**Product**
A tote-picking mobile robot. It drives to a shelf, a picker reads the order on its screen and fills its bins by hand, and it drives on to packing.

**Who needs it**
Small online-order warehouses. Their pickers push carts for hours, and they have no engineers on site. They order from our catalogue and start within a day.

**Load and use**
- Three open-front stacking bins with hanging lip, 410 × 340 × 175 mm, 15 kg in each: 45 kg
- At least 1 m/s when laden
- An 8-hour shift on one charge; charges by itself at a dock, or by plug
- The lowest bin's height can be set from under 450 to over 850 mm above the floor
- Standing pickers of 1.5 to 1.9 m can read the screen

**Size and mass**
- At most 620 mm wide, 620 mm long and 1,550 mm high
- Turns round on the spot in a 900 mm aisle
- At most 65 kg empty

**Surroundings**
- Level concrete, uneven by up to 8 mm under the robot
- 5 to 40 °C, dust, a spilt drink

**Safety**
- ISO 3691-4, driverless industrial trucks
- From full speed it stops within 0.8 m when a person steps in front
- A bump at the front or rear stops it at no more than 250 N
- Anyone beside it can stop it at once; one person can roll it away after a fault

**Service**
- One technician with hand tools changes the battery or a drive wheel within 30 minutes

**Business**
- 300 a year, middle-priced: cost counts, but not before safety
- We are a small robot builder. There is no money for large moulds, and a few assemblers build every unit.

## Design

**What a laden stop and a narrow aisle demand**

With 55 kg allowed for the robot, the laden mass is 100 kg. Three cases size it: a safety stop at 1.5 m/s², a 2 g jolt on the bins, and a dip that takes the floor from under the wheels.

1. **Round base, drive wheels in the middle.** Two driven wheels on the centre line turn the robot on the spot. Steered wheels would need room to swing. The base is 550 mm wide. The tray's wing corners sweep the largest circle, about 625 mm across.

2. **Mast at the front, bins over the axle.** A mast in the middle would hold the bins out to one side. Their centre lies 232 mm from the rail's face, so 45 kg would shift the laden centre by 45 × 232 / 100 = 104 mm. With the mast at the front edge, the bins' centre lies only 47 mm behind the axle.

**Keeping the tyres on the floor**

3. **A rocker instead of springs.** With two drives and two castors fixed to one frame, a dip leaves the tyres hanging. Sprung drives would press with the same force at any load. Here both drives and the rear castor sit on a swing frame, pinned 75 mm behind the axle; the front castor is fixed to the chassis. Together the two tyres bear 195 N empty and 420 N laden. A swing of 5.5° each way lets them follow about 10 mm.

4. **Swing frame.** Two 6 mm S355 arms and a 4 mm castor channel are welded to a 25 mm square tube. Rubber buffers end the travel.

**Driving and stopping**

5. **Direct hub motors.** The safety stop asks 100 × 1.5 × 0.0825 / 2 = 6.2 N m a wheel; each motor gives 7 continuously and 15 at peak. At 140 rpm the 165 mm tyre runs at 1.2 m/s. A geared motor would take width that the battery needs. The stop takes 100 × 1.5 = 150 N. Braking lightens the tyres; at a friction of 0.6 I expect them to skid at about 1.6 to 1.8 m/s².

6. **Axle and clamp.** The axle is 42CrMo4, 17 mm with a 10 mm bore for the leads. A 2 g jolt puts 420 N on a tyre 50 mm outside the clamp: 21 N m on 425 mm³, or 49 MPa. Two M6 screws at 10 N m press a cap on the axle's flat with about 17 kN. At half the flat's width, 4.8 mm, that holds about 80 N m. The axle's plug leaves its socket as the wheel slides out, so no wire is touched.

7. **Protection in layers.** A safety lidar looks out of a slot about 245 mm up. Behind the front and rear covers, pressure-sensitive edges lie on steel beams; the covers rock on their skirts and press them. Spring brakes of 4.5 N m hold each wheel without power. One stop button faces forward, 892 mm up; a second stands beside the screen and faces up. A held button in the deck opens the brakes for pushing.

**Lifting bins without a motor**

8. **Hand-set tray on a slotted rail.** A powered lift would add a drive, its guarding and its power. A friction clamp would hold only as well as it was tightened. A latch with two teeth drops into slots 17.5 mm apart and hooks 2 mm behind the rail, so its handle moves only once the other hand has taken the weight. The lowest six slots are filled, so nobody works the handle close to the deck.

9. **Long carriage.** The acetal slides sit 212 mm apart. With the load 232 mm out, they bind only above a friction of 212 / (2 × 232) = 0.46. Slides half as far apart would bind at 0.23, which dry acetal on steel may reach.

10. **Spine.** A tapered steel channel carries rail, screen, cameras and stop buttons; the mast's covers carry none of their load. The worst place is the lower slides with the tray at the top, where the channel is 90 wide and 28 deep. With goods, bins and tray there, 50 kg in all and more than fits so high, 490 N × 0.25 m = 123 N m on 1,290 mm³ gives 95 MPa, or 190 at 2 g, in S355.

11. **Tray arms.** With tray and empty bins, 50 kg at 2 g puts 490 N on each 4 mm arm. At its rear screw hole, 181 mm from the load, that makes about 245 MPa of the 355 at which S355 yields.

12. **Screen.** A 10.1 inch touch screen tilts from 0 to 30° on a friction hinge at the mast's tip, in reach above the bins. A 4 mm plate of S355, clamped between the hinge and its post, carries the second stop button in a closed box. A blow of 300 N on the button makes about 150 of the plate's 355 MPa.

**Energy and what lies under the deck**

13. **Battery.** 25.6 V × 30 Ah = 768 Wh. At an assumed mean of 80 W that is 9.6 hours. It stands low between the wheels. Two contacts under the floor take 20 A from a dock, and a socket in the deck takes a plug. An ideal diode keeps both dead to the touch.

14. **One hatch.** Boards, computer and fan sit on one aluminium tray. With the bins' tray raised and the magnetic lid off, two latching connectors and four screws free it. The battery, held by two screwed bars, follows through the same 330 × 264 mm opening.

15. **Cables.** Power leads run beside the battery. Leads for cameras, stop button and screen climb inside the spine, and the screen's cable passes through its hollow post and hinge. The second stop button's lead leaves the post by its side. None shows outside, but for about 20 mm between the hinge's leaves and 64 mm behind that button's plate.

**Making 300 a year**

- Large covers: 3 mm ABS, thermoformed over raised tools and routed. Injection moulds of this size would not pay back. Each shape must draw off its tool in one direction.
- Chassis, spine, feet, beams and arms: laser-cut steel, folded or rolled where needed. The plates welded into the chassis stand by tabs in slots, so they need few jigs.
- Hub, axle, clamp and carriage: turned, milled or both. Bearing and magnet seats in the hub are cut in one chucking.
- Cover blocks, light guides and camera mount: printed nylon, which follows curved covers without tools.
- Screen housing, camera bezel and button collar: printed resin, painted.
- Bought: motors, brakes, 6003 bearings, castors, battery, driver, safety controller, lidar, cameras, screen, hinge and bins.

**Assembly**

1. Weld and coat the chassis; pin in the swing frame; fit buffers and castors.
2. Build both hub drives on the bench; fit clamps and brakes; slide the drives in.
3. Fit bumper beams, contacts, motor driver, switchgear and lidar.
4. Fit top plate, mast feet, spine and top shell.
5. Lower in the battery and the tested electronics tray; fit the base covers and lid.
6. Fit mast back, rail, carriage, cameras, stop buttons and screen hinge; close the mast.
7. Fit screen and tray; stack the bins.

**Check against the brief**

- Three bins, 45 kg: to be tested. Of the parts worked out above, the tray arms are the most stressed, at 245 of 355 MPa at 2 g; tray sheet and latch must still be worked out before release.
- Speed: met, 1.05 m/s against at least 1, with the cap that the spring brakes ask for.
- 8-hour shift: 9.6 h on an assumed 80 W; to be tested.
- Dock and plug charging: the robot has contacts and socket for both. The dock isn't in the model yet; it must be drawn, and docking tested.
- Bin height: met with one bin, missed with three. It is 392 mm on the stop and up to 949 on the latch. All three bins can stay on only for the first 300 mm or so, as the upper ones then meet the hinge; from about 210 mm up, the screen already dips into the top bin. Is that enough for the buyer? Between 392 and 495 mm there is no catch. Nothing balances the tray, so its height is set with the bins empty or off. A damper must slow it when it is let go, even with full bins.
- Screen: its middle stands 1,240 to 1,263 mm up; legibility to be tested.
- Size: met as drawn, 550 × 554 mm of 620 × 620, and 1,371 mm high of 1,550 at the worst tilt. The softer bumpers and the second lidar have 66 mm of length left to them; to be checked once they are drawn.
- 900 mm aisle: met, 625 mm swept.
- Mass: about 55 kg estimated; to be weighed.
- 8 mm unevenness: met, about 10 mm of travel.
- Temperature, dust and spills: to be tested.
- ISO 3691-4: missed as drawn, as the lidar overlooks someone who has fallen; to be tested once that is changed.
- Stop within 0.8 m: from the capped speed braking takes 1.05² / (2 × 1.5) = 0.37 m, which leaves 0.41 s for sensing. On the spring brakes alone it takes 0.50 m, which leaves 0.28 s for sensing and for the brakes to close; to be tested.
- 250 N bump: missed on a hard obstacle. An edge within 40° of the centre line trips at an estimated 85 to 230 N, but the covers give only about 10 mm, and a stop takes 30 mm even from 0.3 m/s. In reverse the robot creeps at 0.1 m/s, and the controller must hold it to that with anything close ahead too, which it doesn't yet. There an assumed delay of 0.1 s and the braking, 0.1² / (2 × 1.5), take 10 + 3 = 13 mm. Softer bumpers that still give 20 mm after they trip must replace the edges; to be tested.
- Stop by anyone beside it: met as drawn. The button on the mast faces forward, so from behind it would have to be reached round bins and mast. The second stands beside the screen, 1.29 m up. It lies 275 + 206 = 481 mm in from the rear edge and 275 + 126 = 401 mm from the right one, within an assumed arm's reach of 0.6 m. It faces up: the empty robot's weight acts only 0.11 m behind the front castor, so a forward push of 540 × 0.11 / 1.25 = 48 N up there would tip it. Pressed straight down, the button lifts a tyre only at about 275 N.
- Roll away after a fault: missed if the safety controller fails, as it feeds the brake release. Otherwise one person holds the release and pushes; with a flat battery, a charger must be plugged in first. One hand lever within reach must open both brakes without current, and only while it is held.
- 30-minute service: to be tested.
- Start within a day, with no engineers on site: to be tested with a buyer's own staff.
- Cost: not costed. Parts, and the hours that a few assemblers need for 300 a year, are to be worked out before release.

Trade-offs:

- Empty, a tyre lifts at 97 N × 0.47 m = 46 N m, a sideways push of about 37 N at the screen. The swing frame then leans on its buffers, and the robot goes over, round the line from front castor to tyre, at 540 × 0.094 / (1.25 × 0.52) = 78 N at most. Skids under the base could catch it after a short shove forward, but not under a steady push. They must stay 13 mm off the floor, as 8 mm dips under castor and tyre together lower the base there by about 11. At the floor's front edge, beside the front castor, they lie about 60 mm ahead of its tread, and touch at atan(13 / 60) = 12°. With its centre of mass an estimated 0.3 m up, the robot is past its balance at atan(0.11 / 0.3) = 20°. But at 12° its weight acts only 0.105 m behind the skids, and 540 × 0.105 / 1.22 = 46 N at the screen takes it over them, less than the 48 N that tips it at first. How a wider stance or a lower mass can hold it, and against what push, sideways and forward, is to be worked out.
- The lidar sees nothing below its plane or behind, so reverse is limited to 0.1 m/s. The flanks have no safety edge. A second lidar must watch rear and flanks, and both must look low enough to see someone who has fallen; covers and cost will grow.
- The rear castor lifts at 2.1 m/s² of braking, and at 1.7 with a high load. A 5° ramp adds 0.85 to the safety stop's 1.5, so the robot is for level floors only.
- If the supply fails, the spring brakes alone pull 2 × 4.5 / 0.0825 = 109 N, or 1.1 m/s² laden and 2.0 empty; to be tested, above all empty, where the rear castor is close to lifting. Brakes of 10 N m would pull 2 × 10 / 0.0825 = 242 N, or 2.4 m/s² laden, at which the tyres may skid and the rear castor may lift. Should the motors fail to brake, the spring brakes would need 0.67 m from 1.21 m/s, so the controller caps the speed at 1.05 m/s: 1.05² / (2 × 1.1) = 0.50 m.

**Next**

1. Work out and draw what is still missing: the softer bumpers, the second lidar, the brakes' hand lever, the tray's damper, a firmer stance and the dock. The model that follows has none of them.
2. Try them on a prototype, with the creep toward anything close ahead; the release waits for them all.
3. Work out tray sheet, latch and cost, and get the buyer's answer on the bins; the release waits for these too.

design.py (build123d, millimetres) builds the pieces and their assembly, and ends with product, the parts list, where each made piece names the folder of its shop programs. Its other words: bodies: what moves as one, the first standing still; joins: how the copies of a body hold; joints: a tree, each at 0 in the pose drawn; stops: copies that meet at the end of a range; rolls: how it runs on the floor; springs: their two ends; cables: drawn only; order: each copy with the way it comes from, and how far; show: about six seconds of the product at work; along: threaded on before the wire is fixed; carries: the load of its use; yearly: how many are made in a year; spec: the ratings, loads, sizes and flows of such a product; drives: what moves each axis; tools: tool points with their payload. Part 1 of 5:

FILE: design.py
import functools
import math

from build123d import *


# The robot drives toward -y. Covers and frame are drawn about the point of the floor between the drive wheels.


def grid(x, y, centre=(0, 0)):
    """The four corners of a rectangle of holes."""
    return [(centre[0] + sx * x / 2, centre[1] + sy * y / 2) for sy in (-1, 1) for sx in (-1, 1)]


def ring_of(d, count, start=0):
    return [(d / 2 * math.cos(a), d / 2 * math.sin(a)) for a in (math.radians(start + 360 * k / count) for k in range(count))]


# ---- Silver ring, deck and cheeks
WALL = 3  # of every formed cover
SEAM = 0.6  # between two silver covers
BOND = 0.1  # glue line
RING_Z, DECK_Z, EDGE_R = 264, 340, 10
RING_LOW, RING_TOP = (266, 274), (252, 268)  # half width, half length
RECESS, RECESS_FRONT, RECESS_DEPTH, RECESS_R, RECESS_BLEND = (238, 254), -180, 7, 30, 4
HATCH, HATCH_Y, HATCH_R = (330, 264), 35, 24  # under the deck lid; the electronics tray and the battery pass through it
HATCH_SEAL = (6, 4.5)  # foam round the hatch, which the lid squeezes by a third
ACCESS_D = 12  # plugged holes under the lid for the screws of the cheeks and the rear cover
LID_T, LID_GAP = 1.5, 1.5
PANEL_Y, LID_WINDOW = 200, (228, 28)  # the switches stand in a window of the lid, just under the tray's rear edge
WELL, WELL_Y, WELL_DEPTH, WELL_R, WELL_DRAFT = (60, 44), 206, 15, 12, 15  # fingers reach under the lid here, and spills gather
DECK_POSTS = [(s * x, y) for x, y in ((160, -140), (202, 0), (136, 190)) for s in (1, -1)]
LID_MAGNETS = [(s * x, y) for x, y in ((110, -140), (196, 32)) for s in (1, -1)]
MAGNET_D, MAGNET_H = 10, 3  # with the lid's weight they ask at most 17 N of the fingers
CHEEK_UPPER = [(354, 250, 251), (RING_Z, *RING_LOW), (174, 273, 320), (84, 275, 370), (-6, 275, 420)]  # height, half width, half length
CHEEK_LOWER, CHEEK_LOWER_Y = [(-20, 263, 368), (300, 297, 374)], -10  # tucks in under the crease
CHEEK_FRONT = [(-105, 12), (-110, 84), (-68, RING_Z - SEAM)]  # its edges: y, z
CHEEK_REAR = [(84, 12), (72, 111), (130, RING_Z - SEAM)]
EDGE_LIGHT_SUNK, EDGE_LIGHT_T, EDGE_LIGHT_W, EDGE_LIGHT_LIP, EDGE_LIGHT_HOOK = 1, 6, 4, 4, 36
STRIP_W, STRIP_T, STRIP_OUT, STRIP_END = 4, 1.5, 1, 8  # LED strip in the back of each light guide; how far outside the cheek's edge, and short of its ends

# ---- Dark covers
STATIONS = (0, 20, 40, 55, 70, 90)  # degrees from the middle of a cover
COVER_END_Y = 88
SLOT_Z, SLOT_WING_Y, SLOT_NOSE_Y, SLOT_NOSE_HALF, SLOT_HALF, SLOT_END_Y = 226, -87, -175, 188, 244, -54
FRONT_BOTTOM, REAR_BOTTOM, REAR_TOP, RUN_OUT = 42, 36, RING_Z - SEAM, 12
LINE_Z, LINE_W, LINE_T, BROW_W, BROW_T = 180, 7, 2.5, 5, 6
FRONT_ROWS = [  # from the top down: height, radius, each one number or one for each station; True where the row is a crease
    (SLOT_Z + RUN_OUT, (254, 254, 255, 255, 254, 253), True),
    (LINE_Z + LINE_W / 2 + 1, (271, 272, 272, 267, 261, 256), True),
    ((150, 150, 148, 135, 128, 126), (275, 276, 276, 271, 264, 259), False),
    ((127, 127, 124, 97, 82, 78), (276, 277, 276, 270, 263, 258), True),
    (FRONT_BOTTOM - RUN_OUT, (232, 235, 243, 250, 252, 250), True)]
REAR_ROWS = [
    (278, (257, 256, 254, 252, 249, 247), True),
    (223, (272, 271, 266, 260, 256, 254), True),
    ((158, 158, 168, 180, 172, 166), (266, 266, 265, 263, 260, 258), False),
    ((93, 94, 114, 136, 120, 110), (270, 270, 268, 264, 261, 258), True),
    ((60, 60, 70, 80, 72, 68), (246, 248, 251, 255, 257, 256), False),
    (REAR_BOTTOM - RUN_OUT, (217, 220, 225, 230, 237, 239), True)]
MARKER_FRONT = [(-9, FRONT_BOTTOM), (9, FRONT_BOTTOM), (6, 85), (-6, 85)]  # x, z
MARKER_REAR = [(116, REAR_BOTTOM), (134, REAR_BOTTOM), (130, 63), (121, 63)]
MARKER_R, MARKER_FLANGE = 3, 5

# ---- Mast
MAST_SPLIT, MAST_RIM, MAST_BACK = -202, -189, -195  # y of the seam, and of the rim and sunk face behind
MAST_SIDE = [(119, DECK_Z), (104, 742), (84, 1110), (60, 1282)]  # half width, height
MAST_TOP, MAST_FOOT_HALF, MAST_FLARE_R, MAST_CORNER_R, MAST_DRAFT = 1299, 144, 20, 24, 3
MAST_RIM_W, MAST_RIM_R, MAST_CROWN_HALF = 17, 6, 175
MAST_CROWN = [  # height, y in the middle, radius of the front
    (184, -280, 283), (264, -274, 258), (344, -269, 239), (424, -270, 254), (504, -271, 263), (584, -267, 263), (664, -262, 263), (744, -257, 263),
    (824, -252, 263), (904, -246, 272), (984, -238, 300), (1064, -232, 310), (1144, -227, 310), (1224, -223, 310), (1304, -218, 310), (1384, -213, 310)]
FLAT_Y, FLAT_Z, FLAT_LEAN = -263.5, 492, 3  # the long flat on the front
POD_Z, POD, POD_R, POD_FLANGE = 417, (90, 150), (330, 60, 34), 4  # radii of its sides, ends and corners
POD_GROOVE = (4.5, 2)  # round its face: width, and depth under the mast's front
LENS_Z, LENS_RING_D, LENS_D, LENS_RISE, LENS_SKIRT, LENS_Y = (451, 384), 60, 50, 9, 3, -267
STOP_Z, STOP_HOLE, STOP_COLLAR_D, STOP_HEAD_D, STOP_TRAVEL = 892, 67, 70, 60, 4

# ---- Rail, tray and bins
RAIL_Y, RAIL_T, RAIL_W, RAIL_Z = -189, 4, 50, (358, 1202)  # y of its hidden face
RAIL_SLOT, RAIL_SLOT_X, RAIL_SLOT_Z, RAIL_PITCH, RAIL_SLOTS, LATCH_Z = (11, 9), 15, 370, 17.5, 48, 366
TRAY_Z, TRAY_T, TRAY_HALF, TRAY_FRONT, TRAY_REAR, TRAY_BOW = 389.5, 2.5, 187, -180, 247, 28
TRAY_NOTCH, TRAY_NOTCH_R = (110, 23), 10  # for the carriage
WING_W, WING_ANGLE, WING_Y, WING_CORNER_R = 71, 40, (-150, 198), 5
BIN_HALF, BIN_BACK, BIN_FRONT, BIN_PITCH, BIN_WALL = 171, -156, 250, 171, 2.5
BIN_RIM, BIN_NOSE, BIN_LIP_Z, BIN_HEEL_R, BIN_RIB_X, BIN_BULGE_Z = 7, 46, (46, 93), 30, 137, (6, 36, 127, 157)
BIN_GRIP = (150, 112)  # y, z: from here on the sunk band steps down toward the nose
BIN_FENCE, BIN_LUG, BIN_LUG_LEAN, BIN_LUG_Y = 5, (12, 5), 35, (-100, 165)  # a bin's tapered lugs drop into pockets in the fences of the one below

# ---- Screen
SCREEN, SCREEN_R, SCREEN_EDGE, SCREEN_DEPTH, SCREEN_PAD = (172, 246), 9, 11, 32, (64, 96)
SCREEN_TILT, SCREEN_RANGE = 13, (0, 30)
TABLET, TABLET_T, DISPLAY = (163, 237), 8, (152, 204)

# ---- Chassis: a welded steel tub with a screwed top plate
STEEL, HEAVY, LIGHT, PLATE = 3, 4, 2, 6  # sheet thicknesses
CLEAR = {3: 3.4, 4: 4.5, 5: 5.5, 6: 6.6, 8: 9}  # clearance holes, ISO 273 medium
COUNTERSINK = {3: 6.8, 4: 9, 5: 11.2, 6: 13.5}  # for ISO 10642 heads
CLINCH_HOLE = {4: 5.4, 5: 6.4, 6: 8.7}  # for self-clinching nuts
WELD_GAP, TAB, TAB_PLAY = 0.3, (16, 2.5), 0.2  # each plate that is welded in stands by its tabs in slots of the floor
FLOOR_Z, FLOOR_R, TOP_Z, TOP_R = 45, 226, 267, 256  # undersides and radii
FLOOR_TOP, TOP_FACE = FLOOR_Z + STEEL, TOP_Z + STEEL
SIDE_X, SIDE_HALF, SIDE_LIP_X = 187, 105, 158
SIDE_FRONT = [(-150, 78), (-105, 120), (-105, 175), (-48, 220)]  # front edge of each side wall: y, z
WHEEL_WINDOW_X, WHEEL_WINDOW_Y, WHEEL_WINDOW_Z = 140, (-54, 50), 152  # brake and axle clamp rise and fall in it
SIDE_IN = SIDE_X - STEEL
TOP_SCREWS = [(s * 169, y) for y in (-30, 30, 90) for s in (1, -1)]
TOP_WINDOW = [(90, -154, 3), (90, -88, 3), (137, -88, 3), (137, 160, 12)]  # x, y, radius: for the mast feet and the battery
FRONT_WALL_Y, CROSS_WALL_Y, REAR_WEB_Y, CROSS_WALL_H, REAR_WEB_H, WALL_CORNER = -86.5, 54.5, 102, 56, 40, 5  # they lead the bridges' loads to the side walls
FRONT_WALL_END_H, CROSS_WALL_END_H, WALL_TAB_X, WEB_TAB_X = 30, 18, 105, (135, 162)  # the swing arms pass over the cross wall's low ends
BUMPER_R, BUMPER_ARC, BUMPER_HEEL_Y, BUMPER_Z, BUMPER_W = 249, 42, 52, 155, 36  # inside radius, and degrees each way: it follows the cover
BUMPER_SCREW_Y, BUMPER_LEAD = (63, 83), 9  # the front beam stands so much further out, as its cover does
SAFETY_EDGE, SAFETY_EDGE_Z = (8, 18), BUMPER_Z  # on each beam, close behind the cover, which rocks on its skirt blocks and presses it
FRONT_GIVE, REAR_GIVE, BROW_PLAY = 8, 10, 3  # so far the top of each cover gives inward, and the rear one every other way
BLOCK_T, BLOCK_FLANGE = 10, 4
FRONT_SKIRT_SCREWS, FRONT_SKIRT_BLOCK = [(118, -177), (143, -160)], [(101, -177), (146, -146), (196, -214), (151, -245)]
REAR_SKIRT_SCREWS, REAR_SKIRT_BLOCK = [(150, 150), (170, 128)], [(131, 151), (163, 115), (223, 168), (191, 204)]
COVER_PAD, COVER_SCREW_PITCH, BROW_SCREW_Y, CHEEK_SCREW_X = (70, 20), 48, 238, 224
BROW_SCREWS = [(s * COVER_SCREW_PITCH / 2, BROW_SCREW_Y) for s in (1, -1)]
CHEEK_SCREWS = [(s * CHEEK_SCREW_X, t * COVER_SCREW_PITCH / 2) for s in (1, -1) for t in (1, -1)]
COVER_SCREWS = BROW_SCREWS + CHEEK_SCREWS
BLOCK_TOP, BLOCK_HALF, CHEEK_BLOCK_Z = TOP_Z - HEAVY, 36, 185  # the cheeks' blocks hang from pads, so that they slide out under the ring
BROW_TOP = BLOCK_TOP - 2  # this block rises as the rear cover gives
LINER_SCREWS = [(s * x, y) for x, y in ((125, -112), (205, -66)) for s in (1, -1)]
POST_H = DECK_Z - RECESS_DEPTH - WALL - TOP_FACE

# ---- Hub drives: drawn about the middle of the tyre, z outward
WHEEL_X, WHEEL_R, TYRE_W, TYRE_SHOULDER = 236, 82.5, 28, 4
HUB_R, HUB_Z, HUB_WEB, HUB_LIP, HUB_BOSS_R, HUB_RELIEF = 73, (-15, 17), 3.5, 1.5, 22, 0.5
HUB_SCREWS = ring_of(138, 6, 30)
MAGNET_R, STATOR_R, STACK, WINDING_R, WINDING_W = (58, 65), (35, 57.3), 18, (39, 54), 25  # frameless outer-rotor motor
AXLE_D, AXLE_BORE, AXLE_END, AXLE_FLAT, AXLE_FLAT_END = 17, 10, -95, 7, -70
AXLE_COLLAR_D, AXLE_SEAT_D, AXLE_SEAT_Z, AXLE_SLOT, AXLE_SLOT_Z = 22, 20, -6, (16, 6), -15
BEARING_D, BEARING_W, BEARING_Z = 35, 10, (-27, 3)  # 6003
FLOAT_SEAT_D, WAVE_WASHER = 16.98, (17.2, 22, 0.8)  # the outboard bearing slides on the axle, and the washer presses it outward with 150 N
SEAL_D, SEAL_W, SEAL_Z = 30, 7, -36  # 17 x 30 x 7
COVER_T, COVER_BOSS_R, DRIVER_R, DRIVER_FLATS = 4, 23, 20, 36  # the boss's flats drive the brake disc
BRAKE_R, BRAKE_Z, BRAKE_DISC_R, BRAKE_DISC_Z = 47, (-54, -29), 38, (-35.4, -31.6)
BRAKE_SCREWS, BRAKE_TERMINAL = ring_of(85, 3, 90), 8
PILOT_D, PILOT_L, PILOT_PLAY = 24, 10, 0.03  # the axle clamp's pilot centres it in the swing arm, and the brake on it
ENCODER_R, ENCODER_T, LEAD_Z = (22, 28), 2, -10
CLAMP, CLAMP_SCREWS, CLAMP_LEAD_D, CLAMP_SOLE = (60, 40, 38), grid(44, 22), 14, 4.5  # its sole lies so far under the axis
CAP, CAP_SCREW_D, CAP_SCREW_PITCH = (52, 15, 22), 6, 34  # its screws are tightened to 10 N m
PRESS = 0.04  # interference of the knurled seat for the stator carrier
MOTOR_LEAD, ENCODER_LEAD, POTTING = (5, 2.1), (4, -2.6), 12  # diameter and place in the axle's bore; length of its seal
WHEEL_PLUG, WHEEL_PLUG_SHANK = (13, 12), 8  # on the axle's end; it passes bearing, seal and clamp, and the axle's flat keys it
WHEEL_SOCKET, WHEEL_SOCKET_EARS, WHEEL_SOCKET_SCREWS = (20, 16), (56, 8, 3), [(24, 10), (-24, 10)]  # on the clamp's back
BEARING_SEAT_R = (BEARING_D - 0.016) / 2  # N7 with retaining compound, as the outer rings turn

# ---- Castors
CASTOR_Y, CASTOR_TRAIL, CASTOR_R, CASTOR_W = (-167, 156), 25, 37.5, 26
CASTOR_H, CASTOR_PLATE, CASTOR_HOLES, CASTOR_WELL_R = 100, (60, 60, 3), grid(46, 46), 69  # 75 mm swivel castor
FRONT_BRIDGE_HALF, FRONT_BRIDGE_Y, FRONT_BRIDGE_TAB_Y = 96, (-200, -88), (-170, -115)
REAR_BRIDGE_HALF, REAR_BRIDGE_Y, REAR_BRIDGE_Z, REAR_BRIDGE_TAB_Y = 120, (100.5, 202), 156, (80, 160)  # it spans the castor carrier
REAR_LEG_Z, REAR_LEG_HEEL = 80, (176, 110)  # its legs run on under the swing tube, and slope up from the floor's edge: y on the floor, z at the rear

# ---- Swing frame: a rocker with both drives ahead of its pins and the rear castor behind them
# With the rigid front castor it bears the robot on three points, so the tyres take their share of any load, in a dip as on the flat.
# Front castor, both tyres and rear castor bear 245, 195 and 95 N of the empty robot, and 300, 420 and 255 N with 45 kg.
# The rear castor stays down to 2.1 m/s2 of braking, and to 1.7 with a high load. The controller keeps to 1 m/s2, and to 1.5 in a safety stop;
# it drives at 1.05 m/s at most, slows to 0.5 m/s at sills and dock plates, and creeps at 0.1 m/s in reverse, where the lidar doesn't look.
PIVOT_Y, PIVOT_Z, SWING = 75, WHEEL_R, 5.5  # degrees each way: the tyres go 11 under or over the line between the castors
ARM_OUT = WHEEL_X + BRAKE_Z[0]
ARM_IN = ARM_OUT - PLATE
SWING_ARM = [(-46, 54, 6), (44, 54, 6), (50, 72, 4), (88, 70, 8), (98, 100, 20), (98, 137, 6), (-20, 131, 26), (-46, 106, 26)]  # y, z, radius
SWING_TUBE, SWING_TUBE_WALL, SWING_TUBE_R, SWING_TUBE_Y = 25, 2, 4, 80
CARRIER_HALF, CARRIER_Y, CARRIER_LEG_Z = 108, (62, 202), 76  # the rear castor's channel, welded under the tube
PIVOT_PLATE_X, PIVOT_PLATE_TOP, PIVOT_PLATE_TAB_Y = 171, 97, 78  # it holds the inner end of a pin, and the side wall the outer
PIN_D, PIN_L, CLIP_GROOVE, BUSH_D, BUSH_FLANGE = 10, 30, (8, 1.05), 12, (18, 1.5)
BUFFER, BUFFER_THREAD, BUFFER_SPOTS = (30, 40), 10, [(86, 184), (-86, 184)]  # under and over the carrier; they end the swing

# ---- Mast foot, spine and what they carry
FOOT_X, FOOT_FLANGE_X, FOOT_Y, FOOT_LUG_Y, FOOT_HEAD_Z, FOOT_NOSE_Y, FOOT_TOP = 45, 86, (-150, -88), (-194, -158), 326, -252, 420
FOOT_Z = CASTOR_H + HEAVY
FOOT_BOLT_X, FOOT_BOLT_Y, FOOT_LUG_BOLT_Y, SPINE_BOLTS = 70, (-135, -103), -178, [(-230, 296), (-230, 400)]
SPINE_Y, SPINE_Z, SPINE_TIP_Y, HARNESS_Z, HARNESS_D = MAST_BACK - WALL, (272, 1258), -213, 304, 30
SPINE_IN = SPINE_Y - STEEL
RAIL_SCREW_Z = [372 + 5 * RAIL_PITCH * k for k in range(10)]
SPACER_D, SPACER_NECK_D, STUD_L = 16, 10, 12
LANE_X, LANE_Y, CLIP_Z = 34, -211, (520, 690, 860, 1030)  # where the leads climb inside the spine
LEAD_CLIPS = [(-LANE_X, z) for z in CLIP_Z] + [(LANE_X, z) for z in CLIP_Z if z < STOP_Z]
MAST_BLOCK_Z, MAST_BLOCK = [RAIL_SLOT_Z + k * RAIL_PITCH for k in (12, 23, 43)], (44, 24)  # reached through the rail's slots
MAST_SCREWS = [(s * RAIL_SLOT_X, z) for z in MAST_BLOCK_Z for s in (1, -1)]
LIDAR_Y, LIDAR_D = -219, 47  # it stands behind the front cover's travel
LIDAR_BODY, LIDAR_Z, LIDAR_H, LIDAR_HOLES, LIDAR_PLUGS = (76, 50, 40), 182, 80, grid(60, 40), {"data": -14, "safety": 14}
LIDAR_BRACKET_W, LIDAR_BRACKET_Y, LIDAR_BRACKET_GAP, LIDAR_BRACKET_SCREWS = 96, (LIDAR_Y - 26, LIDAR_Y + 30, -164), 61, [(39, -176), (-39, -176)]
CAMERA, CAMERA_LENS, CAMERA_HOLES, CAMERA_TIP_Y, CAMERA_DIP = (30, 30, 20), (16, 14), grid(20, 20), -262, (0, 15)
CAMERA_MOUNT_HALF, CAMERA_MOUNT_EAR, CAMERA_MOUNT_SCREWS = 17, 3.5, [(23.5, 435), (-23.5, 435)]
STOP_PANEL_Y, STOP_BRACKET, STOP_SHEET, STOP_BRACKET_FOOT, STOP_SCREWS = -236, (44, 52), 2.5, 24, grid(24, 84, (0, STOP_Z))
STOP_PANEL_HOLE, STOP_KEYWAY = 22.3, (3.2, 24.1)  # 22 mm panel hole of IEC 60947-5-1
STOP_BODY, STOP_BEZEL, STOP_DOME = (22, 28), (30, 7), (11, 8)  # latched, the head's rim still stands 5 out of the collar for the fingers
ANTENNA, ANTENNA_SPOTS = (14, 60, 2), [(74, 470), (-74, 470)]
HINGE_Y, HINGE_Z, HINGE_RISE, HINGE_T, HINGE_DROP, HINGE_BORE, HINGE_HOLES = -145, 1224, 18, 7, 16, 16, grid(40, 24)  # its bore passes a USB-C plug of 12.35 x 6.5
HINGE_KNUCKLES = (9, 15, 21)  # x
POST, POST_R, POST_BORE, POST_GROMMET_D = (56, 40), 5, 22, 20
STOP_BOX, STOP_BOX_SPOT, STOP_BOX_HOLES, STOP_BOX_Z = (68, 68, 53), (126, -206), [(22, 0), (-22, 0)], HINGE_Z - POST[1] / 2 + HEAVY  # the second stop button, beside the screen
STOP_BOX_LEAD = (5, -178, 8)  # its x in the post's bore, its y beside the post, and the hole in the post's side

# ---- Carriage, latch and tray bracket
LIFT_RANGE = 32 * RAIL_PITCH
CARRIAGE_HALF, CARRIAGE_Y, CARRIAGE_FOOT_TOP = 58, (-180, -122), 389
CARRIAGE_NECK_W, CARRIAGE_T, CARRIAGE_GROOVE = 88, 18, (15, 4, 416)
CARRIAGE_CROTCH, CARRIAGE_FORK_W, CARRIAGE_TOP = 526, 44, 642  # it is forked, so that the rail stays in view between the bins
BIN_HOOK_W, BIN_HOOK_Y, BIN_HOOK_Z = 26, (-156, -151), (514, 544)  # a tongue under the low bin's hanging lip
END_STOP_R = 6.5  # head of an M8 cap screw, ISO 4762
RAIL_STOP_Z = (CARRIAGE_GROOVE[2] - END_STOP_R, CARRIAGE_CROTCH + LIFT_RANGE + END_STOP_R)  # two screw heads end the travel
SLIDE_X, SLIDE_H, SLIDE_Z, SLIDE_SCREW_X, SLIDE_SCREW_PITCH, SLIDE_LIP = (20.5, 44), 40, (410, 622), 35, 22, 5
PLAY, SIDE_PLAY = 0.25, 0.3  # of the slides and the latch, each side: to a rolled face, and to a laser-cut edge
LATCH_T, LATCH_TRAVEL, LATCH_HALF, LATCH_SHOULDER, LATCH_TOOTH = 6, 8, 24, (30, -170), (10.5, 19.5)
LATCH_TOE, LATCH_NOTCH = 2.5, 2  # the teeth hook behind the rail: the handle draws them only once the other hand has taken the tray's weight
LATCH_NOTCH_PLAY = 1  # to the rail's face, toward which the tray's weight tilts the latch
HANDLE_HALF, HANDLE_Y, HANDLE_BOW, HANDLE_W = 52, (-118, -100), 22, 9
LATCH_SPRING, LATCH_SPRING_Y, LATCH_SPRING_FREE, LATCH_STOP = (6, 0.9, 24), (-171, -135), 48, (6, 8)  # 25 N, and 42 N when drawn
FILLED_SLOTS, FILLER_W = 6, 10  # filled, the lowest slots hold the latch out, so that no hand works it less than 125 over the deck
FILLER_CROWN, FILLER_CREST = 0.5, (7, 2)  # each plug rises from under the rail's face to over it, so that the latch meets ramps and no step
LATCH_OUT = SIDE_PLAY + LATCH_TOE + RAIL_T + FILLER_CROWN  # so far drawn, its teeth stand on the plugs' crests
KEEPER_Z, KEEPER_SCREWS = 362, grid(64, 24, (0, -142))
CARRIAGE_Z = LATCH_Z + LATCH_T + PLAY
TRAY_ARM_END, TRAY_ARM_Z, TRAY_ARM_BOLTS = 113, (363, 376), [(-170, 380), (-134, 380)]
SLEEVE = (6.5, 8, 10)  # ISO 13337 pin round each of these screws; it takes the shear, 2.9 kN at 2 g of the 12 that it bears
CROSS_BAR_W, CROSS_BAR_Y, CROSS_BAR_BOW, CROSS_BAR_SCREW_X = 16, (-31, 42), 12, 40
CROSS_BAR_HALF = CARRIAGE_HALF + 0.1
CROSS_BAR_R = (CROSS_BAR_HALF ** 2 + CROSS_BAR_BOW ** 2) / (2 * CROSS_BAR_BOW)
STRAIGHT_BAR_HOLES = [(k * CROSS_BAR_SCREW_X, CROSS_BAR_Y[0]) for k in (-1, 0, 1)]
BOWED_BAR_HOLES = [(x, CROSS_BAR_Y[1] - CROSS_BAR_BOW + CROSS_BAR_R - math.sqrt(CROSS_BAR_R ** 2 - x ** 2)) for x, _ in STRAIGHT_BAR_HOLES]
TRAY_SCREWS = STRAIGHT_BAR_HOLES + BOWED_BAR_HOLES

# ---- Supply and electronics
BATTERY, BATTERY_Y, BATTERY_HANDLE = (230, 136, 171), -16, (120, 16, 32)  # 25.6 V, 30 Ah; only its own plugs lie in its way up
BATTERY_TOP = FLOOR_TOP + BATTERY[2]
HOLD_BAR, HOLD_Y, HOLD_POST_X, HOLD_POST_H, HOLD_STUD = (256, 26), (-62, 38), 120.5, 175, 8  # two bars on four posts hold it down
FOAM_PAD, FOAM_PAD_X = (60, 25, 6), 80  # squeezed by a third
HOLD_Z = FLOOR_TOP + HOLD_POST_H
CONTACT_SPOT, CONTACT_BLOCK, CONTACT_BAR, CONTACT_BOSS, CONTACT_SCREW_PITCH = (114, -128), (24, 72, 8), (18, 40, 4), (12, 6.5), 58
CONTACT_POST_D, CONTACT_POST_HEAD = 7, (10, 3)  # bar, post and terminal are clamped metal to metal
LUG_T, LUG_BARREL, LUG_L = 0.8, 5.6, 20  # ring terminal for 4 mm2
DRIVER, DRIVER_SPOT, DRIVER_HOLES = (150, 97, 31), (28, 212), grid(140, 60)  # on the -x wall: y, z
CONTACTOR, CONTACTOR_SPOT, CONTACTOR_HOLES = (66, 44, 40), (70, 228), [(27, 0), (-27, 0)]  # on the +x wall
SHUNT, SHUNT_SPOT, SHUNT_HOLES = (66, 44, 26), (-6, 190), CONTACTOR_HOLES
DIODE, DIODE_SPOT, DIODE_HOLES = (66, 44, 20), (70, 183), CONTACTOR_HOLES
SAFETY, SAFETY_SPOT, SAFETY_HOLES = (110, 52, 36), (0, 135), [(50, 0), (-50, 0)]  # on the rear bridge
DAMPER, DAMPER_STUD, DAMPERS = (15, 10), 10, [(s * x, y) for x, y in ((147, -32), (147, 132)) for s in (1, -1)]
SHELF_HALF, SHELF_Y, SHELF_LIP, SHELF_CORNER, SHELF_OPENING = 160, (-44, 162), 14, 16, (32, 72)
# Two connectors part the electronics tray from the robot
BASE_CONNECTOR, BASE_CONNECTOR_SPOT, BASE_CONNECTOR_HOLES = (24, 64), (0, 108), [(0, 38), (0, -38)]  # its socket stands on a tongue of the top plate
BASE_SOCKET_Z, BASE_HOOD_TOP, PLUG_NOSE, TONGUE = (262, 286), 330, 6, (22, 63)  # the tongue's half width and front edge
MAST_CONNECTOR, MAST_SOCKET_Y, MAST_HOOD_Y, MAST_SOCKET_SCREWS = (60, 24), (-44, -30), -62, [(25, -35), (-25, -35)]  # at the tray's front edge
SHELF_Z = TOP_FACE + DAMPER[1]
SHELF_TOP = SHELF_Z + LIGHT
COMPUTER, COMPUTER_SPOT, COMPUTER_HOLES = (104, 96, 42), (-94, 28), grid(56, 72)
BOARD_T, STANDOFF_H, STANDOFF_D = 1.6, 8, 4.2
POWER_BOARD, POWER_BOARD_SPOT, POWER_BOARD_HOLES = (112, 96), (90, 28), grid(102, 86)
CONTROL_BOARD, CONTROL_BOARD_SPOT, CONTROL_BOARD_HOLES = (96, 68), (-86, 122), grid(86, 58)
POWER_PLUGS = {"supply": (-46, 26), "release": (-46, 11), "left brake": (-46, -4), "right brake": (-46, -20), "safety": (-28, -40), "computer": (0, -40), "control": (-24, 40)}
CONTROL_PLUGS = {"power": (40, 13), "can": (40, -2), "battery": (40, -14), "usb": (24, -28), "fan": (30, 28),
                 "front light": (20, 28), "left lights": (10, 28), "right lights": (0, 28), "rear light": (-10, 28), "marker 1": (-20, 28), "marker 2": (-30, 28), "marker 3": (-40, 16)}
BOARD_Z = SHELF_Z + STANDOFF_H
BREAKER, BREAKER_SPOT, BREAKER_HOLES, BREAKER_SLOT = (64, 38, 40), (-68, PANEL_Y), [(26, 0), (-26, 0)], (34, 14)
BREAKER_WAY, PANEL_WAY_X = (68, 32), 72  # in the top plate, for the breaker's leads and for those of the switches
PANEL_X, PANEL_HOLE, PANEL_BODY, PANEL_BEZEL = {"reset": 46, "socket": 71, "release": 98}, 16.2, (16, 24), (19, 3)
PUSH_D, PUSH_RISE, PUSH_TRAVEL = 13, 3, 3  # of both push buttons
RELEASE_GUARD = (22, 7)  # the brake release button lies 1 deep in this collar
FAN, FAN_SPOT, FAN_HOLES, FAN_HOLE_D = (60, 60, 15), (100, 122), grid(50, 50), 56
GRILLE_SLOT, GRILLE_PITCH, GUARD_WIRE = 7, 10, 1.6
SPEAKER, SPEAKER_SPOT, SPEAKER_HOLES = (26, 70, 16), (46, 122), [(0, 28), (0, -28)]
LIGHT_LEADS, LIGHT_LEAD_D = [(60, LINE_Z), (60, 260)], 4  # x, z of a hole behind the front and the rear light line
MARKER_LAMPS = [(0, -236, 72), (125, 190, 54), (-125, 190, 54)]

LOW, MID, HIGH = Align.MIN, Align.CENTER, Align.MAX
UP, DOWN = (MID, MID, LOW), (MID, MID, HIGH)
CUT, KEEP = Mode.SUBTRACT, Mode.INTERSECT
FAR = 2000  # beyond the robot


def span(x0, x1, y0, y1, z0, z1):
    """A box between two corners."""
    return Solid.make_box(abs(x1 - x0), abs(y1 - y0), abs(z1 - z0), Plane((min(x0, x1), min(y0, y1), min(z0, z1))))


def level(z):
    return Plane.XY.offset(z)


def across(y):
    """The plane at y with x across and z up; it faces the front."""
    return Plane((0, y, 0), x_dir=(1, 0, 0), z_dir=(0, -1, 0))


def along(x):
    """The plane at x with y across and z up; it faces +x."""
    return Plane.YZ.offset(x)


def facing(point, way):
    """The place at a point whose z runs that way."""
    return Plane(point, z_dir=way, x_dir=(0, 1, 0) if abs(way[0]) > 0.9 else (1, 0, 0)).location


def outline(points, radius=0):
    """A face inside these corners, which are rounded by one radius or by a third number of their own."""
    with BuildSketch() as sketch:
        with BuildLine():
            Polyline(*[p[:2] for p in points], close=True)
        make_face()
        for p in points:
            if r := p[2] if len(p) > 2 else radius:
                fillet(sketch.vertices().sort_by_distance((*p[:2], 0))[0], r)
    face = sketch.face()
    return face if face.normal_at().Z > 0 else -face


def both_sides(half):
    """Corners on the +x side, followed by their mirror images."""
    return [*half, *((-p[0], *p[1:]) for p in half[::-1] if p[0])]


def prism(plane, face, depth):
    """A face laid on a plane and drawn along its normal."""
    return Solid.extrude(plane * face, plane.z_dir * depth)


def bores(places, way, d, depth):
    """Round holes that start at these places."""
    return [Solid.make_cylinder(d / 2, depth, Plane(p, z_dir=way)) for p in places]


def lifted(spots, z):
    return [(x, y, z) for x, y in spots]


def turned(profile):
    """The solid that a closed profile of (radius, z) sweeps about z."""
    return Solid.revolve(Plane.XZ * outline(profile), 360, Axis.Z)


def bent(line, t):
    """The section of a sheet t thick, whose left face follows this line; a bend's inside radius is t, or a third number of its corner."""
    radii, line = [p[2] if len(p) > 2 else t for p in line], [Vector(*p[:2]) for p in line]
    ways = [(b - a).normalized() for a, b in zip(line, line[1:])]
    rights = [Vector(w.Y, -w.X) for w in ways]
    shifts = [rights[0], *((a + b) / (1 + a.dot(b)) for a, b in zip(rights, rights[1:])), rights[-1]]
    turns = [0, *(math.copysign(1, a.cross(b).Z) for a, b in zip(ways, ways[1:])), 0]
    left = [(p.X, p.Y, turn and r + t * (turn < 0)) for p, r, turn in zip(line, radii, turns)]
    right = [((p + s * t).X, (p + s * t).Y, turn and r + t * (turn > 0)) for p, s, r, turn in zip(line, shifts, radii, turns)]
    return outline(left + right[::-1])


def mirrored(part):
    with BuildPart() as other:
        add(part.mirror(Plane.YZ))
    return other.part


# ---- The skin: each body lies "wall" inside the outer surface, so that a cover is one body less another.
def oval(z, half_x, half_y, y=0):
    """A level ellipse that is longer than it is wide."""
    return Wire([Edge.make_ellipse(half_y, half_x, Plane((0, y, z), x_dir=(0, -1, 0)))])


def recess_outline(grow):
    with BuildSketch() as sketch:
        Ellipse(RECESS[1] + grow, RECESS[0] + grow, rotation=-90)
        with Locations((0, RECESS_FRONT - grow)):
            Rectangle(FAR, FAR, align=(MID, HIGH), mode=CUT)
        fillet(sketch.vertices().sort_by(Axis.Y)[:2], RECESS_R + grow)
    return sketch.face()


def finger_well(wall):
    """The room of the well, and of so much wall round it."""
    lean = math.radians(WELL_DRAFT)
    with BuildPart() as well:
        for below in (-1, WELL_DEPTH + wall):
            grow = 1.1 * wall - below * math.tan(lean)
            with BuildSketch(level(DECK_Z - RECESS_DEPTH - below)), Locations((0, WELL_Y)):
                RectangleRounded(WELL[0] + 2 * grow, WELL[1] + 2 * grow, WELL_R + grow)
        loft(ruled=True)
        fillet(well.edges().group_by(Axis.Z)[0], 4 + wall)
    return well.part


@functools.cache
def ring_body(wall=0, skirt=0):
    """The silver ring with its sunk deck."""
    leans = [(low - top) / (DECK_Z - RING_Z) for low, top in zip(RING_LOW, RING_TOP)]
    rows = [oval(z, *(top + lean * (DECK_Z - z) - wall * math.hypot(1, lean) for top, lean in zip(RING_TOP, leans))) for z in (RING_Z - skirt, DECK_Z - wall)]
    dish = [(level(DECK_Z - wall + way * RECESS_DEPTH) * recess_outline(0.7 * wall + way * RECESS_DEPTH / 2)).outer_wire() for way in (-1, 1)]
    with BuildPart() as ring:
        add(Solid.make_loft(rows, ruled=True))
        fillet(ring.edges().group_by(Axis.Z)[-1], EDGE_R - wall)
        add([Solid.make_loft(dish, ruled=True), finger_well(wall)], mode=CUT)
        fillet([edge for face in ring.faces().filter_by(Plane.XY) for rim in face.inner_wires() for edge in rim.edges()], RECESS_BLEND - wall)
    return ring.part


@functools.cache
def mast_edge():
    """The right edge of the mast as seen from the front, from the deck through its flare up to the tip."""
    root, waist, neck, tip = MAST_SIDE
    with BuildSketch() as sketch:
        with BuildLine():
            Polyline((0, MAST_TOP), (0, 0), (MAST_FOOT_HALF + 5, 0), (MAST_FOOT_HALF + 5, DECK_Z), root)
            side = ThreePointArc(root, waist, neck)
            TangentArc(neck, tip, tangent=side % 1)
            TangentArc((0, MAST_TOP), tip, tangent=(1, 0))
        make_face()
        fillet(sketch.vertices().sort_by_distance((*root, 0))[0], MAST_FLARE_R)
        fillet(sketch.vertices().sort_by_distance((*tip, 0))[0], MAST_CORNER_R)
    return sorted((e for e in sketch.edges() if e.center().Y > DECK_Z - 1 and e.center().X > 1), key=lambda e: e.center().Y)


def mast_outline(inset, y):
    """The mast's whole outline, standing at y."""
    runs = []
    for edge in mast_edge():
        way = 1 if (edge @ 1).Y - (edge @ 1).X > (edge @ 0).Y - (edge @ 0).X else -1
        spots = [edge @ t + Vector(-(edge % t).Y, (edge % t).X) * way * inset for t in (0, 0.5, 1)[::way]]
        runs.append([Vector(p.X, y, p.Y) for p in spots])
    shelf, *sides, top = runs
    foot = Vector(shelf[0].X, y, RING_Z - 30)
    right = [Edge.make_line(foot, shelf[0]), Edge.make_line(shelf[0], shelf[2]), *(Edge.make_three_point_arc(*run) for run in sides)]
    crest = Edge.make_three_point_arc(top[0], top[2], (-top[0].X, y, top[0].Z))
    return Wire([Edge.make_line((-foot.X, y, foot.Z), foot), *right, crest, *(e.mirror(Plane.YZ) for e in right[::-1])])


def mast_slab(wall, ys, draft=MAST_DRAFT):
    """The outline drawn from one y to another, with draft from the seam."""
    slope = math.copysign(math.tan(math.radians(draft)), ys[1] - ys[0])
    return Solid.make_loft([mast_outline(wall + (y - MAST_SPLIT) * slope, y) for y in ys], ruled=True)


def mast_flat(z, behind=0):
    """The plane of the mast's flat at a height; it faces the front."""
    lean = math.radians(FLAT_LEAN)
    return Plane((0, FLAT_Y + (z - FLAT_Z) * math.tan(lean), z), x_dir=(1, 0, 0), z_dir=(0, -math.cos(lean), math.sin(lean))).offset(-behind)


@functools.cache
def mast_crown(wall=0):
    """All that lies behind the mast's rounded front."""
    sections = []
    for z, middle, radius in MAST_CROWN:
        y = middle + radius - math.sqrt((radius - wall) ** 2 - MAST_CROWN_HALF ** 2)
        corners = [(MAST_CROWN_HALF, y, z), (MAST_CROWN_HALF, MAST_SPLIT + 60, z), (-MAST_CROWN_HALF, MAST_SPLIT + 60, z), (-MAST_CROWN_HALF, y, z)]
        sections.append(Wire([Edge.make_three_point_arc(corners[-1], (0, middle + wall, z), corners[0]), *(Edge.make_line(a, b) for a, b in zip(corners, corners[1:]))]))
    return Solid.make_loft(sections)


@functools.cache
def mast_face(wall=0):
    """The same with the flat cut from it."""
    return mast_crown(wall).split(mast_flat(FLAT_Z, wall), Keep.BOTTOM)


@functools.cache
def mast_front_body(wall=0):
    with BuildPart() as mast:
        add(mast_slab(wall, (MAST_SPLIT + 30, MAST_SPLIT - 90)))
        add(mast_crown(wall), mode=KEEP)
        crown = mast.faces().sort_by(SortBy.AREA)[-2:].sort_by(Axis.Y)[0]
        fillet([e for e in crown.edges() if e.center().Z > DECK_Z - 10], EDGE_R - wall)
        split(bisect_by=mast_flat(FLAT_Z, wall), keep=Keep.BOTTOM)
    return mast.part


@functools.cache
def mast_back_body(wall=0):
    depth = MAST_RIM - MAST_BACK
    dish = [mast_outline(MAST_RIM_W - 0.6 * wall - way * depth / 2 - depth / 2, MAST_RIM - wall + way * depth) for way in (-1, 1)]
    with BuildPart() as mast:
        add(mast_slab(wall, (MAST_SPLIT - 15, MAST_RIM - wall), 5))
        fillet([e for e in mast.faces().sort_by(Axis.Y)[-1].edges() if e.center().Z > DECK_Z - 10], MAST_RIM_R - wall)
        add(Solid.make_loft(dish, ruled=True), mode=CUT)
        rim = mast.faces().filter_by(Plane.XZ).sort_by(Axis.Y)[-1]
        fillet([e for e in rim.edges() if e in mast.edges(Select.NEW)], MAST_RIM_R - 1 - wall)
    return mast.part


def dark_body(rows, way, wall):
    """Half of the dark hull; way is -1 at the front and 1 at the rear."""
    meridians = []
    for k in range(len(STATIONS)):
        line = [Vector(r[k], z[k] if isinstance(z, tuple) else z) for z, r, _ in rows]
        normals = [Vector((b - a).Y, -(b - a).X).normalized() for a, b in zip(line, line[1:])]
        inward = [Vector(1 / normals[0].X, 0), *((a + b) / (1 + a.dot(b)) for a, b in zip(normals, normals[1:])), Vector(1 / normals[-1].X, 0)]
        meridians.append([p + n * wall for p, n in zip(line, inward)])
    curves = []
    for i in range(len(rows)):
        spots = [(math.radians(a), meridians[STATIONS.index(abs(a))][i]) for a in (*(-a for a in STATIONS[:0:-1]), *STATIONS)]
        points = [Vector(p.X * math.sin(a), way * p.X * math.cos(a), p.Y) for a, p in spots]
        ends = [Vector(0, s * way * spots[0][1].X, 0) for s in (1, -1)]
        curves.append(Wire([Edge.make_spline(points, ends, parameters=[a for a, _ in spots], scale=False), Edge.make_line(points[-1], points[0])]))
    creases = [i for i, row in enumerate(rows) if row[2]]
    bands = [face for a, b in zip(creases, creases[1:]) for face in Shell.make_loft(curves[a:b + 1], ruled=b == a + 1).faces()]
    return Solid(Shell([Face(curves[0]), *bands, Face(curves[-1])])).fix()


@functools.cache
def front_body(wall=0):
    return dark_body(FRONT_ROWS, -1, wall)


@functools.cache
def rear_body(wall=0):
    return dark_body(REAR_ROWS, 1, wall)


@functools.cache
def cheek_body(wall=0):
    """The cheek on the +x side: it flares down from the ring, and tucks in under a slanted crease."""
    with BuildPart() as cheek:
        add(Solid.make_loft([oval(z, a - wall, b - wall) for z, a, b in CHEEK_UPPER]))
        add(span(200, 300, -140, 160, -5, RING_Z + 20), mode=KEEP)
        add(Solid.make_loft([oval(z, a - wall, b - wall, CHEEK_LOWER_Y) for z, a, b in CHEEK_LOWER], ruled=True), mode=KEEP)
    return cheek.part


@functools.cache
def slot_body(wall=0):
    """What stands behind the lidar slot, on the slot's floor."""
    rear = SLOT_END_Y + 30
    with BuildPart() as step:
        with BuildSketch(level(SLOT_Z - wall)):
            with BuildLine():
                Polyline(*both_sides([(SLOT_NOSE_HALF - wall / 2, SLOT_WING_Y + wall), (SLOT_HALF - wall, SLOT_WING_Y + wall), (SLOT_HALF - wall + 6, rear)]))
                ThreePointArc((wall / 2 - SLOT_NOSE_HALF, SLOT_WING_Y + wall), (0, SLOT_NOSE_Y + wall), (SLOT_NOSE_HALF - wall / 2, SLOT_WING_Y + wall))
            make_face()
            fillet([v for v in vertices() if abs(v.X) > SLOT_HALF - 5 and v.Y < rear - 1], 18 - wall)
            fillet([v for v in vertices() if abs(abs(v.X) - SLOT_NOSE_HALF) < 5], 8 + wall)
        extrude(amount=RING_Z + WALL - SLOT_Z)
        draft(step.faces().filter_by(lambda f: abs(f.normal_at().Z) < 0.1), level(SLOT_Z - wall), 3)
        fillet([e for e in step.edges().group_by(Axis.Z)[-1] if e.center().Y < rear - 5], 2 * WALL - wall)
        add(span(-275, 275, -280, rear, SLOT_Z - 15, SLOT_Z - wall))
    return step.part


# ---- Covers
def top_shell_notch():
    """The opening for the mast's front and the spine."""
    side, back = MAST_FOOT_HALF + SEAM, MAST_SPLIT + SEAM
    return outline(both_sides([(side, -300), (side, back, 3), (62, back, 10), (52, MAST_BACK - 1.5, 10)]))


BREAKER_SCREWS = [(BREAKER_SPOT[0] + x, BREAKER_SPOT[1] + y) for x, y in BREAKER_HOLES]
PANEL_SPOTS = [(x, PANEL_Y) for x in PANEL_X.values()]


def breaker_slot():
    return outline([(BREAKER_SPOT[0] + x, BREAKER_SPOT[1] + y) for x, y in both_sides([(BREAKER_SLOT[0] / 2, s * BREAKER_SLOT[1] / 2) for s in (-1, 1)])], 2.5)

def make_top_shell():
    with BuildPart() as shell:
        add(ring_body())
        add(ring_body(WALL, 10), mode=CUT)
        add(prism(level(RING_Z - 1), top_shell_notch(), 100), mode=CUT)
        with BuildSketch(level(DECK_Z)):
            with Locations((0, HATCH_Y)):
                RectangleRounded(*HATCH, HATCH_R)
            add(breaker_slot())
            for spots, d in ((DECK_POSTS, CLEAR[5]), (COVER_SCREWS, ACCESS_D), (BREAKER_SCREWS, CLEAR[4]), (PANEL_SPOTS, PANEL_HOLE)):
                with Locations(*spots):
                    Circle(d / 2)
        extrude(amount=-20, mode=CUT)
    return shell.part


def make_deck_lid():
    with BuildPart() as lid:
        with BuildSketch():
            add(recess_outline(-LID_GAP - 2))
            with Locations((0, PANEL_Y)):
                SlotOverall(*LID_WINDOW, mode=CUT)
        extrude(amount=LID_T)
    return lid.part


def make_hatch_seal():
    wide, tall = HATCH_SEAL
    with BuildPart() as seal:
        with BuildSketch():
            for grow, mode in ((1 + wide, Mode.ADD), (1, CUT)):
                RectangleRounded(HATCH[0] + 2 * grow, HATCH[1] + 2 * grow, HATCH_R + grow, mode=mode)
        extrude(amount=tall)
    return seal.part


def make_access_plug():
    with BuildPart() as plug:
        add(turned([(0, 1), (ACCESS_D / 2 + 1.5, 1), (ACCESS_D / 2 + 1.5, 0), (ACCESS_D / 2, 0), (ACCESS_D / 2, -WALL), (ACCESS_D / 2 + 0.5, -WALL), (ACCESS_D / 2 - 1, -WALL - 2), (0, -WALL - 2)]))
    return plug.part


def pod_outline(grow=0):
    """A barrel: four arcs, and round corners between them."""
    (side, end, corner), (half, tall) = POD_R, (size / 2 for size in POD)
    with BuildSketch() as sketch:
        with Locations((0, POD_Z)):
            SlotOverall(2 * (tall + grow), 2 * (end + grow), rotation=90)
        for s in (1, -1):
            with Locations(Location((s * (half - side), POD_Z), 90)):
                Circle(side + grow, mode=KEEP)
        fillet(sketch.vertices(), corner + grow)
    return sketch.face()


def make_mast_front():
    with BuildPart() as shell:
        add(mast_front_body())
        add(span(-MAST_FOOT_HALF, MAST_FOOT_HALF, -FAR, MAST_SPLIT - SEAM / 2, RING_Z, FAR), mode=KEEP)
        add(mast_front_body(WALL), mode=CUT)
        add(prism(across(MAST_SPLIT), pod_outline(), 100), mode=CUT)
        add(bores([(0, MAST_SPLIT, STOP_Z)], (0, -1, 0), STOP_HOLE, 100), mode=CUT)
    return shell.part


def make_mast_back():
    with BuildPart() as shell:
        add(mast_back_body())
        add(span(-FAR, FAR, MAST_SPLIT + SEAM / 2, 0, DECK_Z + SEAM, FAR), mode=KEEP)
        add(mast_back_body(WALL), mode=CUT)
        with BuildSketch(across(MAST_RIM)):
            with Locations(*[(0, z) for z in RAIL_SCREW_Z]):
                Circle(SPACER_NECK_D / 2 + 0.5)
            with Locations(*MAST_SCREWS):
                Circle(CLEAR[4] / 2)
            with Locations((0, HINGE_Z)):
                RectangleRounded(POST[0] + 1, POST[1] + 1, POST_R + 0.5)
        extrude(amount=20, mode=CUT)
    return shell.part


def marker_outline(corners, grow=0, under=0):
    """A marker as seen from the end of the robot; it runs on under the skirt by so much."""
    (x0, z0), (x1, _), (x2, z1), (x3, _) = corners
    return outline([(x0 - grow, z0 - under), (x1 + grow, z0 - under), (x2 + grow, z1 + grow, MARKER_R + grow), (x3 - grow, z1 + grow, MARKER_R + grow)])


def make_front_cover():
    with BuildPart() as cover:
        add(front_body())
        add(span(-FAR, FAR, -FAR, -COVER_END_Y, FRONT_BOTTOM, SLOT_Z), mode=KEEP)
        add(front_body(WALL), mode=CUT)
        add(prism(across(0), marker_outline(MARKER_FRONT, 0.3, 1), 300), mode=CUT)
        add(drill(across(0), LIGHT_LEADS[:1], LIGHT_LEAD_D, 300), mode=CUT)
    return cover.part


def make_rear_cover():
    notch = prism(across(0), marker_outline(MARKER_REAR, 0.3, 1), -300)
    with BuildPart() as cover:
        add(rear_body())
        add(span(-FAR, FAR, COVER_END_Y, FAR, REAR_BOTTOM, REAR_TOP), mode=KEEP)
        add(rear_body(WALL), mode=CUT)
        add([notch, notch.mirror(Plane.YZ), *drill(across(300), LIGHT_LEADS[1:], LIGHT_LEAD_D, 300)], mode=CUT)
    return cover.part


def cheek_outline(grow=0):
    """The cheek as seen from the side."""
    front, rear = [(y - grow, z) for y, z in CHEEK_FRONT], [(y + grow, z) for y, z in CHEEK_REAR]
    return outline([(*front[0], 2), (*rear[0], 2), (*rear[1], 20), rear[2], front[2], (*front[1], 40)])


@functools.cache
def make_left_cheek():
    with BuildPart() as cheek:
        add(cheek_body())
        add(prism(along(210), cheek_outline(), 100), mode=KEEP)
        add(cheek_body(WALL), mode=CUT)
    return cheek.part


def make_right_cheek():
    return mirrored(make_left_cheek())


def liner_outline():
    """The slot's floor lies inside the front cover, and ends its travel short of the lidar; the lidar slides in by a notch, and the flange behind leaves room for mast feet and battery."""
    rim = front_body(WALL + FRONT_GIVE) & Face.make_rect(FAR, FAR, level(SLOT_Z))
    with BuildSketch() as sketch:
        add(rim.face().moved(Pos(0, 0, -SLOT_Z)))
        with Locations((0, -COVER_END_Y + 6)):
            Rectangle(FAR, FAR, align=(MID, LOW), mode=CUT)
        add(outline(both_sides([(SLOT_HALF - 24, -COVER_END_Y - 13), (SLOT_HALF + 4, -COVER_END_Y + 10), (SLOT_HALF + 7, SLOT_END_Y)])))
        add(outline(both_sides([(80, SLOT_NOSE_Y + 22, 8), (104, SLOT_NOSE_Y + 40, 8), (104, -98, 8), (135, -98, 8), (170, SLOT_END_Y), (170, 0)])), mode=CUT)
        with Locations((0, LIDAR_Y - 25)):
            SlotCenterToCenter(50, LIDAR_D + 2, rotation=90, mode=CUT)
        fillet([sketch.vertices().sort_by_distance((s * (SLOT_HALF - 20), -COVER_END_Y - 10, 0))[0] for s in (1, -1)], 7)
    return sketch.face()


def make_slot_liner():
    with BuildPart() as liner:
        add(slot_body())
        add(prism(level(SLOT_Z - 10), liner_outline(), 60), mode=KEEP)
        add(slot_body(WALL), mode=CUT)
        add(bores(lifted(LINER_SCREWS, RING_Z - 1), (0, 0, 1), CLEAR[3], 10), mode=CUT)
    return liner.part


# ---- Lights and fittings of the skin
def make_front_light():
    with BuildPart() as line:
        add(front_body(-BOND - LINE_T))
        add(span(-FAR, FAR, -FAR, -COVER_END_Y, LINE_Z - LINE_W / 2, LINE_Z + LINE_W / 2), mode=KEEP)
        add(front_body(-BOND), mode=CUT)
    return line.part


def make_rear_light():
    with BuildPart() as line:
        add(rear_body(-BOND - BROW_T))
        add(span(-FAR, FAR, CHEEK_REAR[2][0] + EDGE_LIGHT_W + 2, FAR, RING_Z - SEAM - BROW_W, RING_Z - SEAM), mode=KEEP)
        add(rear_body(-BOND), mode=CUT)
    return line.part


def strip_body(edge, way, play=0):
    """The LED strip behind one edge of the +x cheek, or with some play its groove."""
    (y0, z0), (y1, z1), (y2, z2) = edge
    short, back = STRIP_END - 5 * play, EDGE_LIGHT_SUNK + EDGE_LIGHT_T
    run = [(y0 + (y1 - y0) * short / (z1 - z0), z0 + short), (y1, z1, 15), (y2 + (y1 - y2) * short / (z2 - z1), z2 - short)]
    sides = [[(p[0] + way * STRIP_OUT + s * (STRIP_W / 2 + play), *p[1:]) for p in run[::s]] for s in (1, -1)]
    with BuildPart() as strip:
        add(cheek_body(back - STRIP_T - play))
        add(prism(along(210), outline(sides[0] + sides[1]), 100), mode=KEEP)
        add(cheek_body(back + 5 * play), mode=CUT)
    return strip.part


def edge_light(edge, way, hook):
    """An opal light guide that caps one edge of the +x cheek and laps its inside."""
    top = edge[2][1]
    outer, inner = [[(y + way * by, z) for y, z in edge] for by in (EDGE_LIGHT_W + 0.4, -EDGE_LIGHT_LIP)]
    tip = [(outer[2][0] + way * hook, top - BROW_W), (outer[2][0] + way * hook, top)] if hook else []
    bend = (outer[2][0] + (outer[1][0] - outer[2][0]) * BROW_W / (top - outer[1][1]), top - BROW_W, 5) if hook else outer[2]
    with BuildPart() as lap:
        add(prism(along(205), cheek_outline(0.4), 100))
        add([span(205, 305, -40, 40, 0, top + 1), span(205, 305, -100, 80, 0, edge[0][1] + 3)])
        add(cheek_body(WALL + BOND), mode=CUT)
    with BuildPart() as light:
        add(cheek_body(EDGE_LIGHT_SUNK))
        add(prism(along(210), outline([(outer[0][0], outer[0][1] + 2), (*outer[1], 15), bend, *tip, inner[2], (*inner[1], 15), (inner[0][0], inner[0][1] + 2)]), 100), mode=KEEP)
        add(cheek_body(EDGE_LIGHT_SUNK + EDGE_LIGHT_T), mode=CUT)
        add(lap.part, mode=CUT)
        add(strip_body(edge, way, BOND), mode=CUT)
    return light.part


@functools.cache
def make_left_front_light():
    return edge_light(CHEEK_FRONT, -1, EDGE_LIGHT_HOOK)


@functools.cache
def make_left_rear_light():
    return edge_light(CHEEK_REAR, 1, 0)


def make_right_front_light():
    return mirrored(make_left_front_light())


def make_right_rear_light():
    return mirrored(make_left_rear_light())


def marker(body, corners, lamp):
    """An opal lens that fills its notch, with a flange and a lamp holder behind the cover."""
    way = math.copysign(1, lamp[1])
    with BuildPart() as holder:
        add(bores([lamp], (0, way, 0), 9, 40))
        add(body(WALL + 1), mode=KEEP)
    with BuildPart() as flange:
        add(body(WALL + BOND))
        add(prism(across(0), marker_outline(corners, MARKER_FLANGE), -way * 300), mode=KEEP)
    with BuildPart() as lens:
        add(body(-0.3))
        add(prism(across(0), marker_outline(corners), -way * 300), mode=KEEP)
        add(flange.part)
        add(body(WALL + BOND + 2), mode=CUT)
        add(holder.part)
        add(bores([lamp], (0, way, 0), 5.1, 8.5), mode=CUT)
    return lens.part


def make_front_marker():
    return marker(front_body, MARKER_FRONT, MARKER_LAMPS[0])


@functools.cache
def make_left_marker():
    return marker(rear_body, MARKER_REAR, MARKER_LAMPS[1])


def make_right_marker():
    return mirrored(make_left_marker())


def make_camera_bezel():
    with BuildPart() as flange:
        add(mast_face(WALL + BOND))
        add(prism(across(MAST_SPLIT), pod_outline(POD_FLANGE), 100), mode=KEEP)
    with BuildPart() as field:
        add(mast_face(0.5))
        add(prism(across(MAST_SPLIT), pod_outline(-POD_GROOVE[0]), 100), mode=KEEP)
    with BuildPart() as bezel:
        add(mast_face(POD_GROOVE[1]))
        add(prism(across(MAST_SPLIT), pod_outline(-0.6), 100), mode=KEEP)
        add([field.part, flange.part])
        add(mast_face(WALL + BOND + 2), mode=CUT)
        for z in LENS_Z:
            with Locations(facing((0, LENS_Y, z), (0, -1, 0))):
                add(turned([(0, -7), (LENS_RING_D / 2, -7), (LENS_RING_D / 2, 2.5), (LENS_RING_D / 2 - 1.5, 4), (0, 4)]))
                add(turned([(0, -8), (LENS_D / 2 - 3, -8), (LENS_D / 2 - 3, 0), (LENS_D / 2 + BOND, 0), (LENS_D / 2 + BOND, 3), (LENS_D / 2 + 2, 5), (0, 5)]), mode=CUT)
    return bezel.part


def dome(d, rise, skirt):
    """A low cap on a short skirt, standing on z = 0."""
    with BuildPart() as cap:
        with BuildSketch(Plane.XZ):
            with BuildLine():
                Polyline((0, skirt + rise), (0, 0), (d / 2, 0), (d / 2, skirt))
                TangentArc((0, skirt + rise), (d / 2, skirt), tangent=(1, 0))
            make_face()
        revolve()
    return cap.part


def make_lens_dome():
    with BuildPart() as lens:
        add(dome(LENS_D, LENS_RISE, LENS_SKIRT))
        add(dome(LENS_D - 4, LENS_RISE - 1, LENS_SKIRT - 1), mode=CUT)
    return lens.part


def make_stop_collar():
    bore, neck = STOP_HEAD_D / 2 + 1.5, STOP_HOLE / 2 - 0.5
    with BuildPart() as collar:
        add(turned([(bore, -WALL - 1), (neck, -WALL - 1), (neck, BOND), (STOP_COLLAR_D / 2 + 1, BOND), (STOP_COLLAR_D / 2 + 1, 1.5), (STOP_COLLAR_D / 2 - 0.5, 3), (bore, 3)]))
    return collar.part
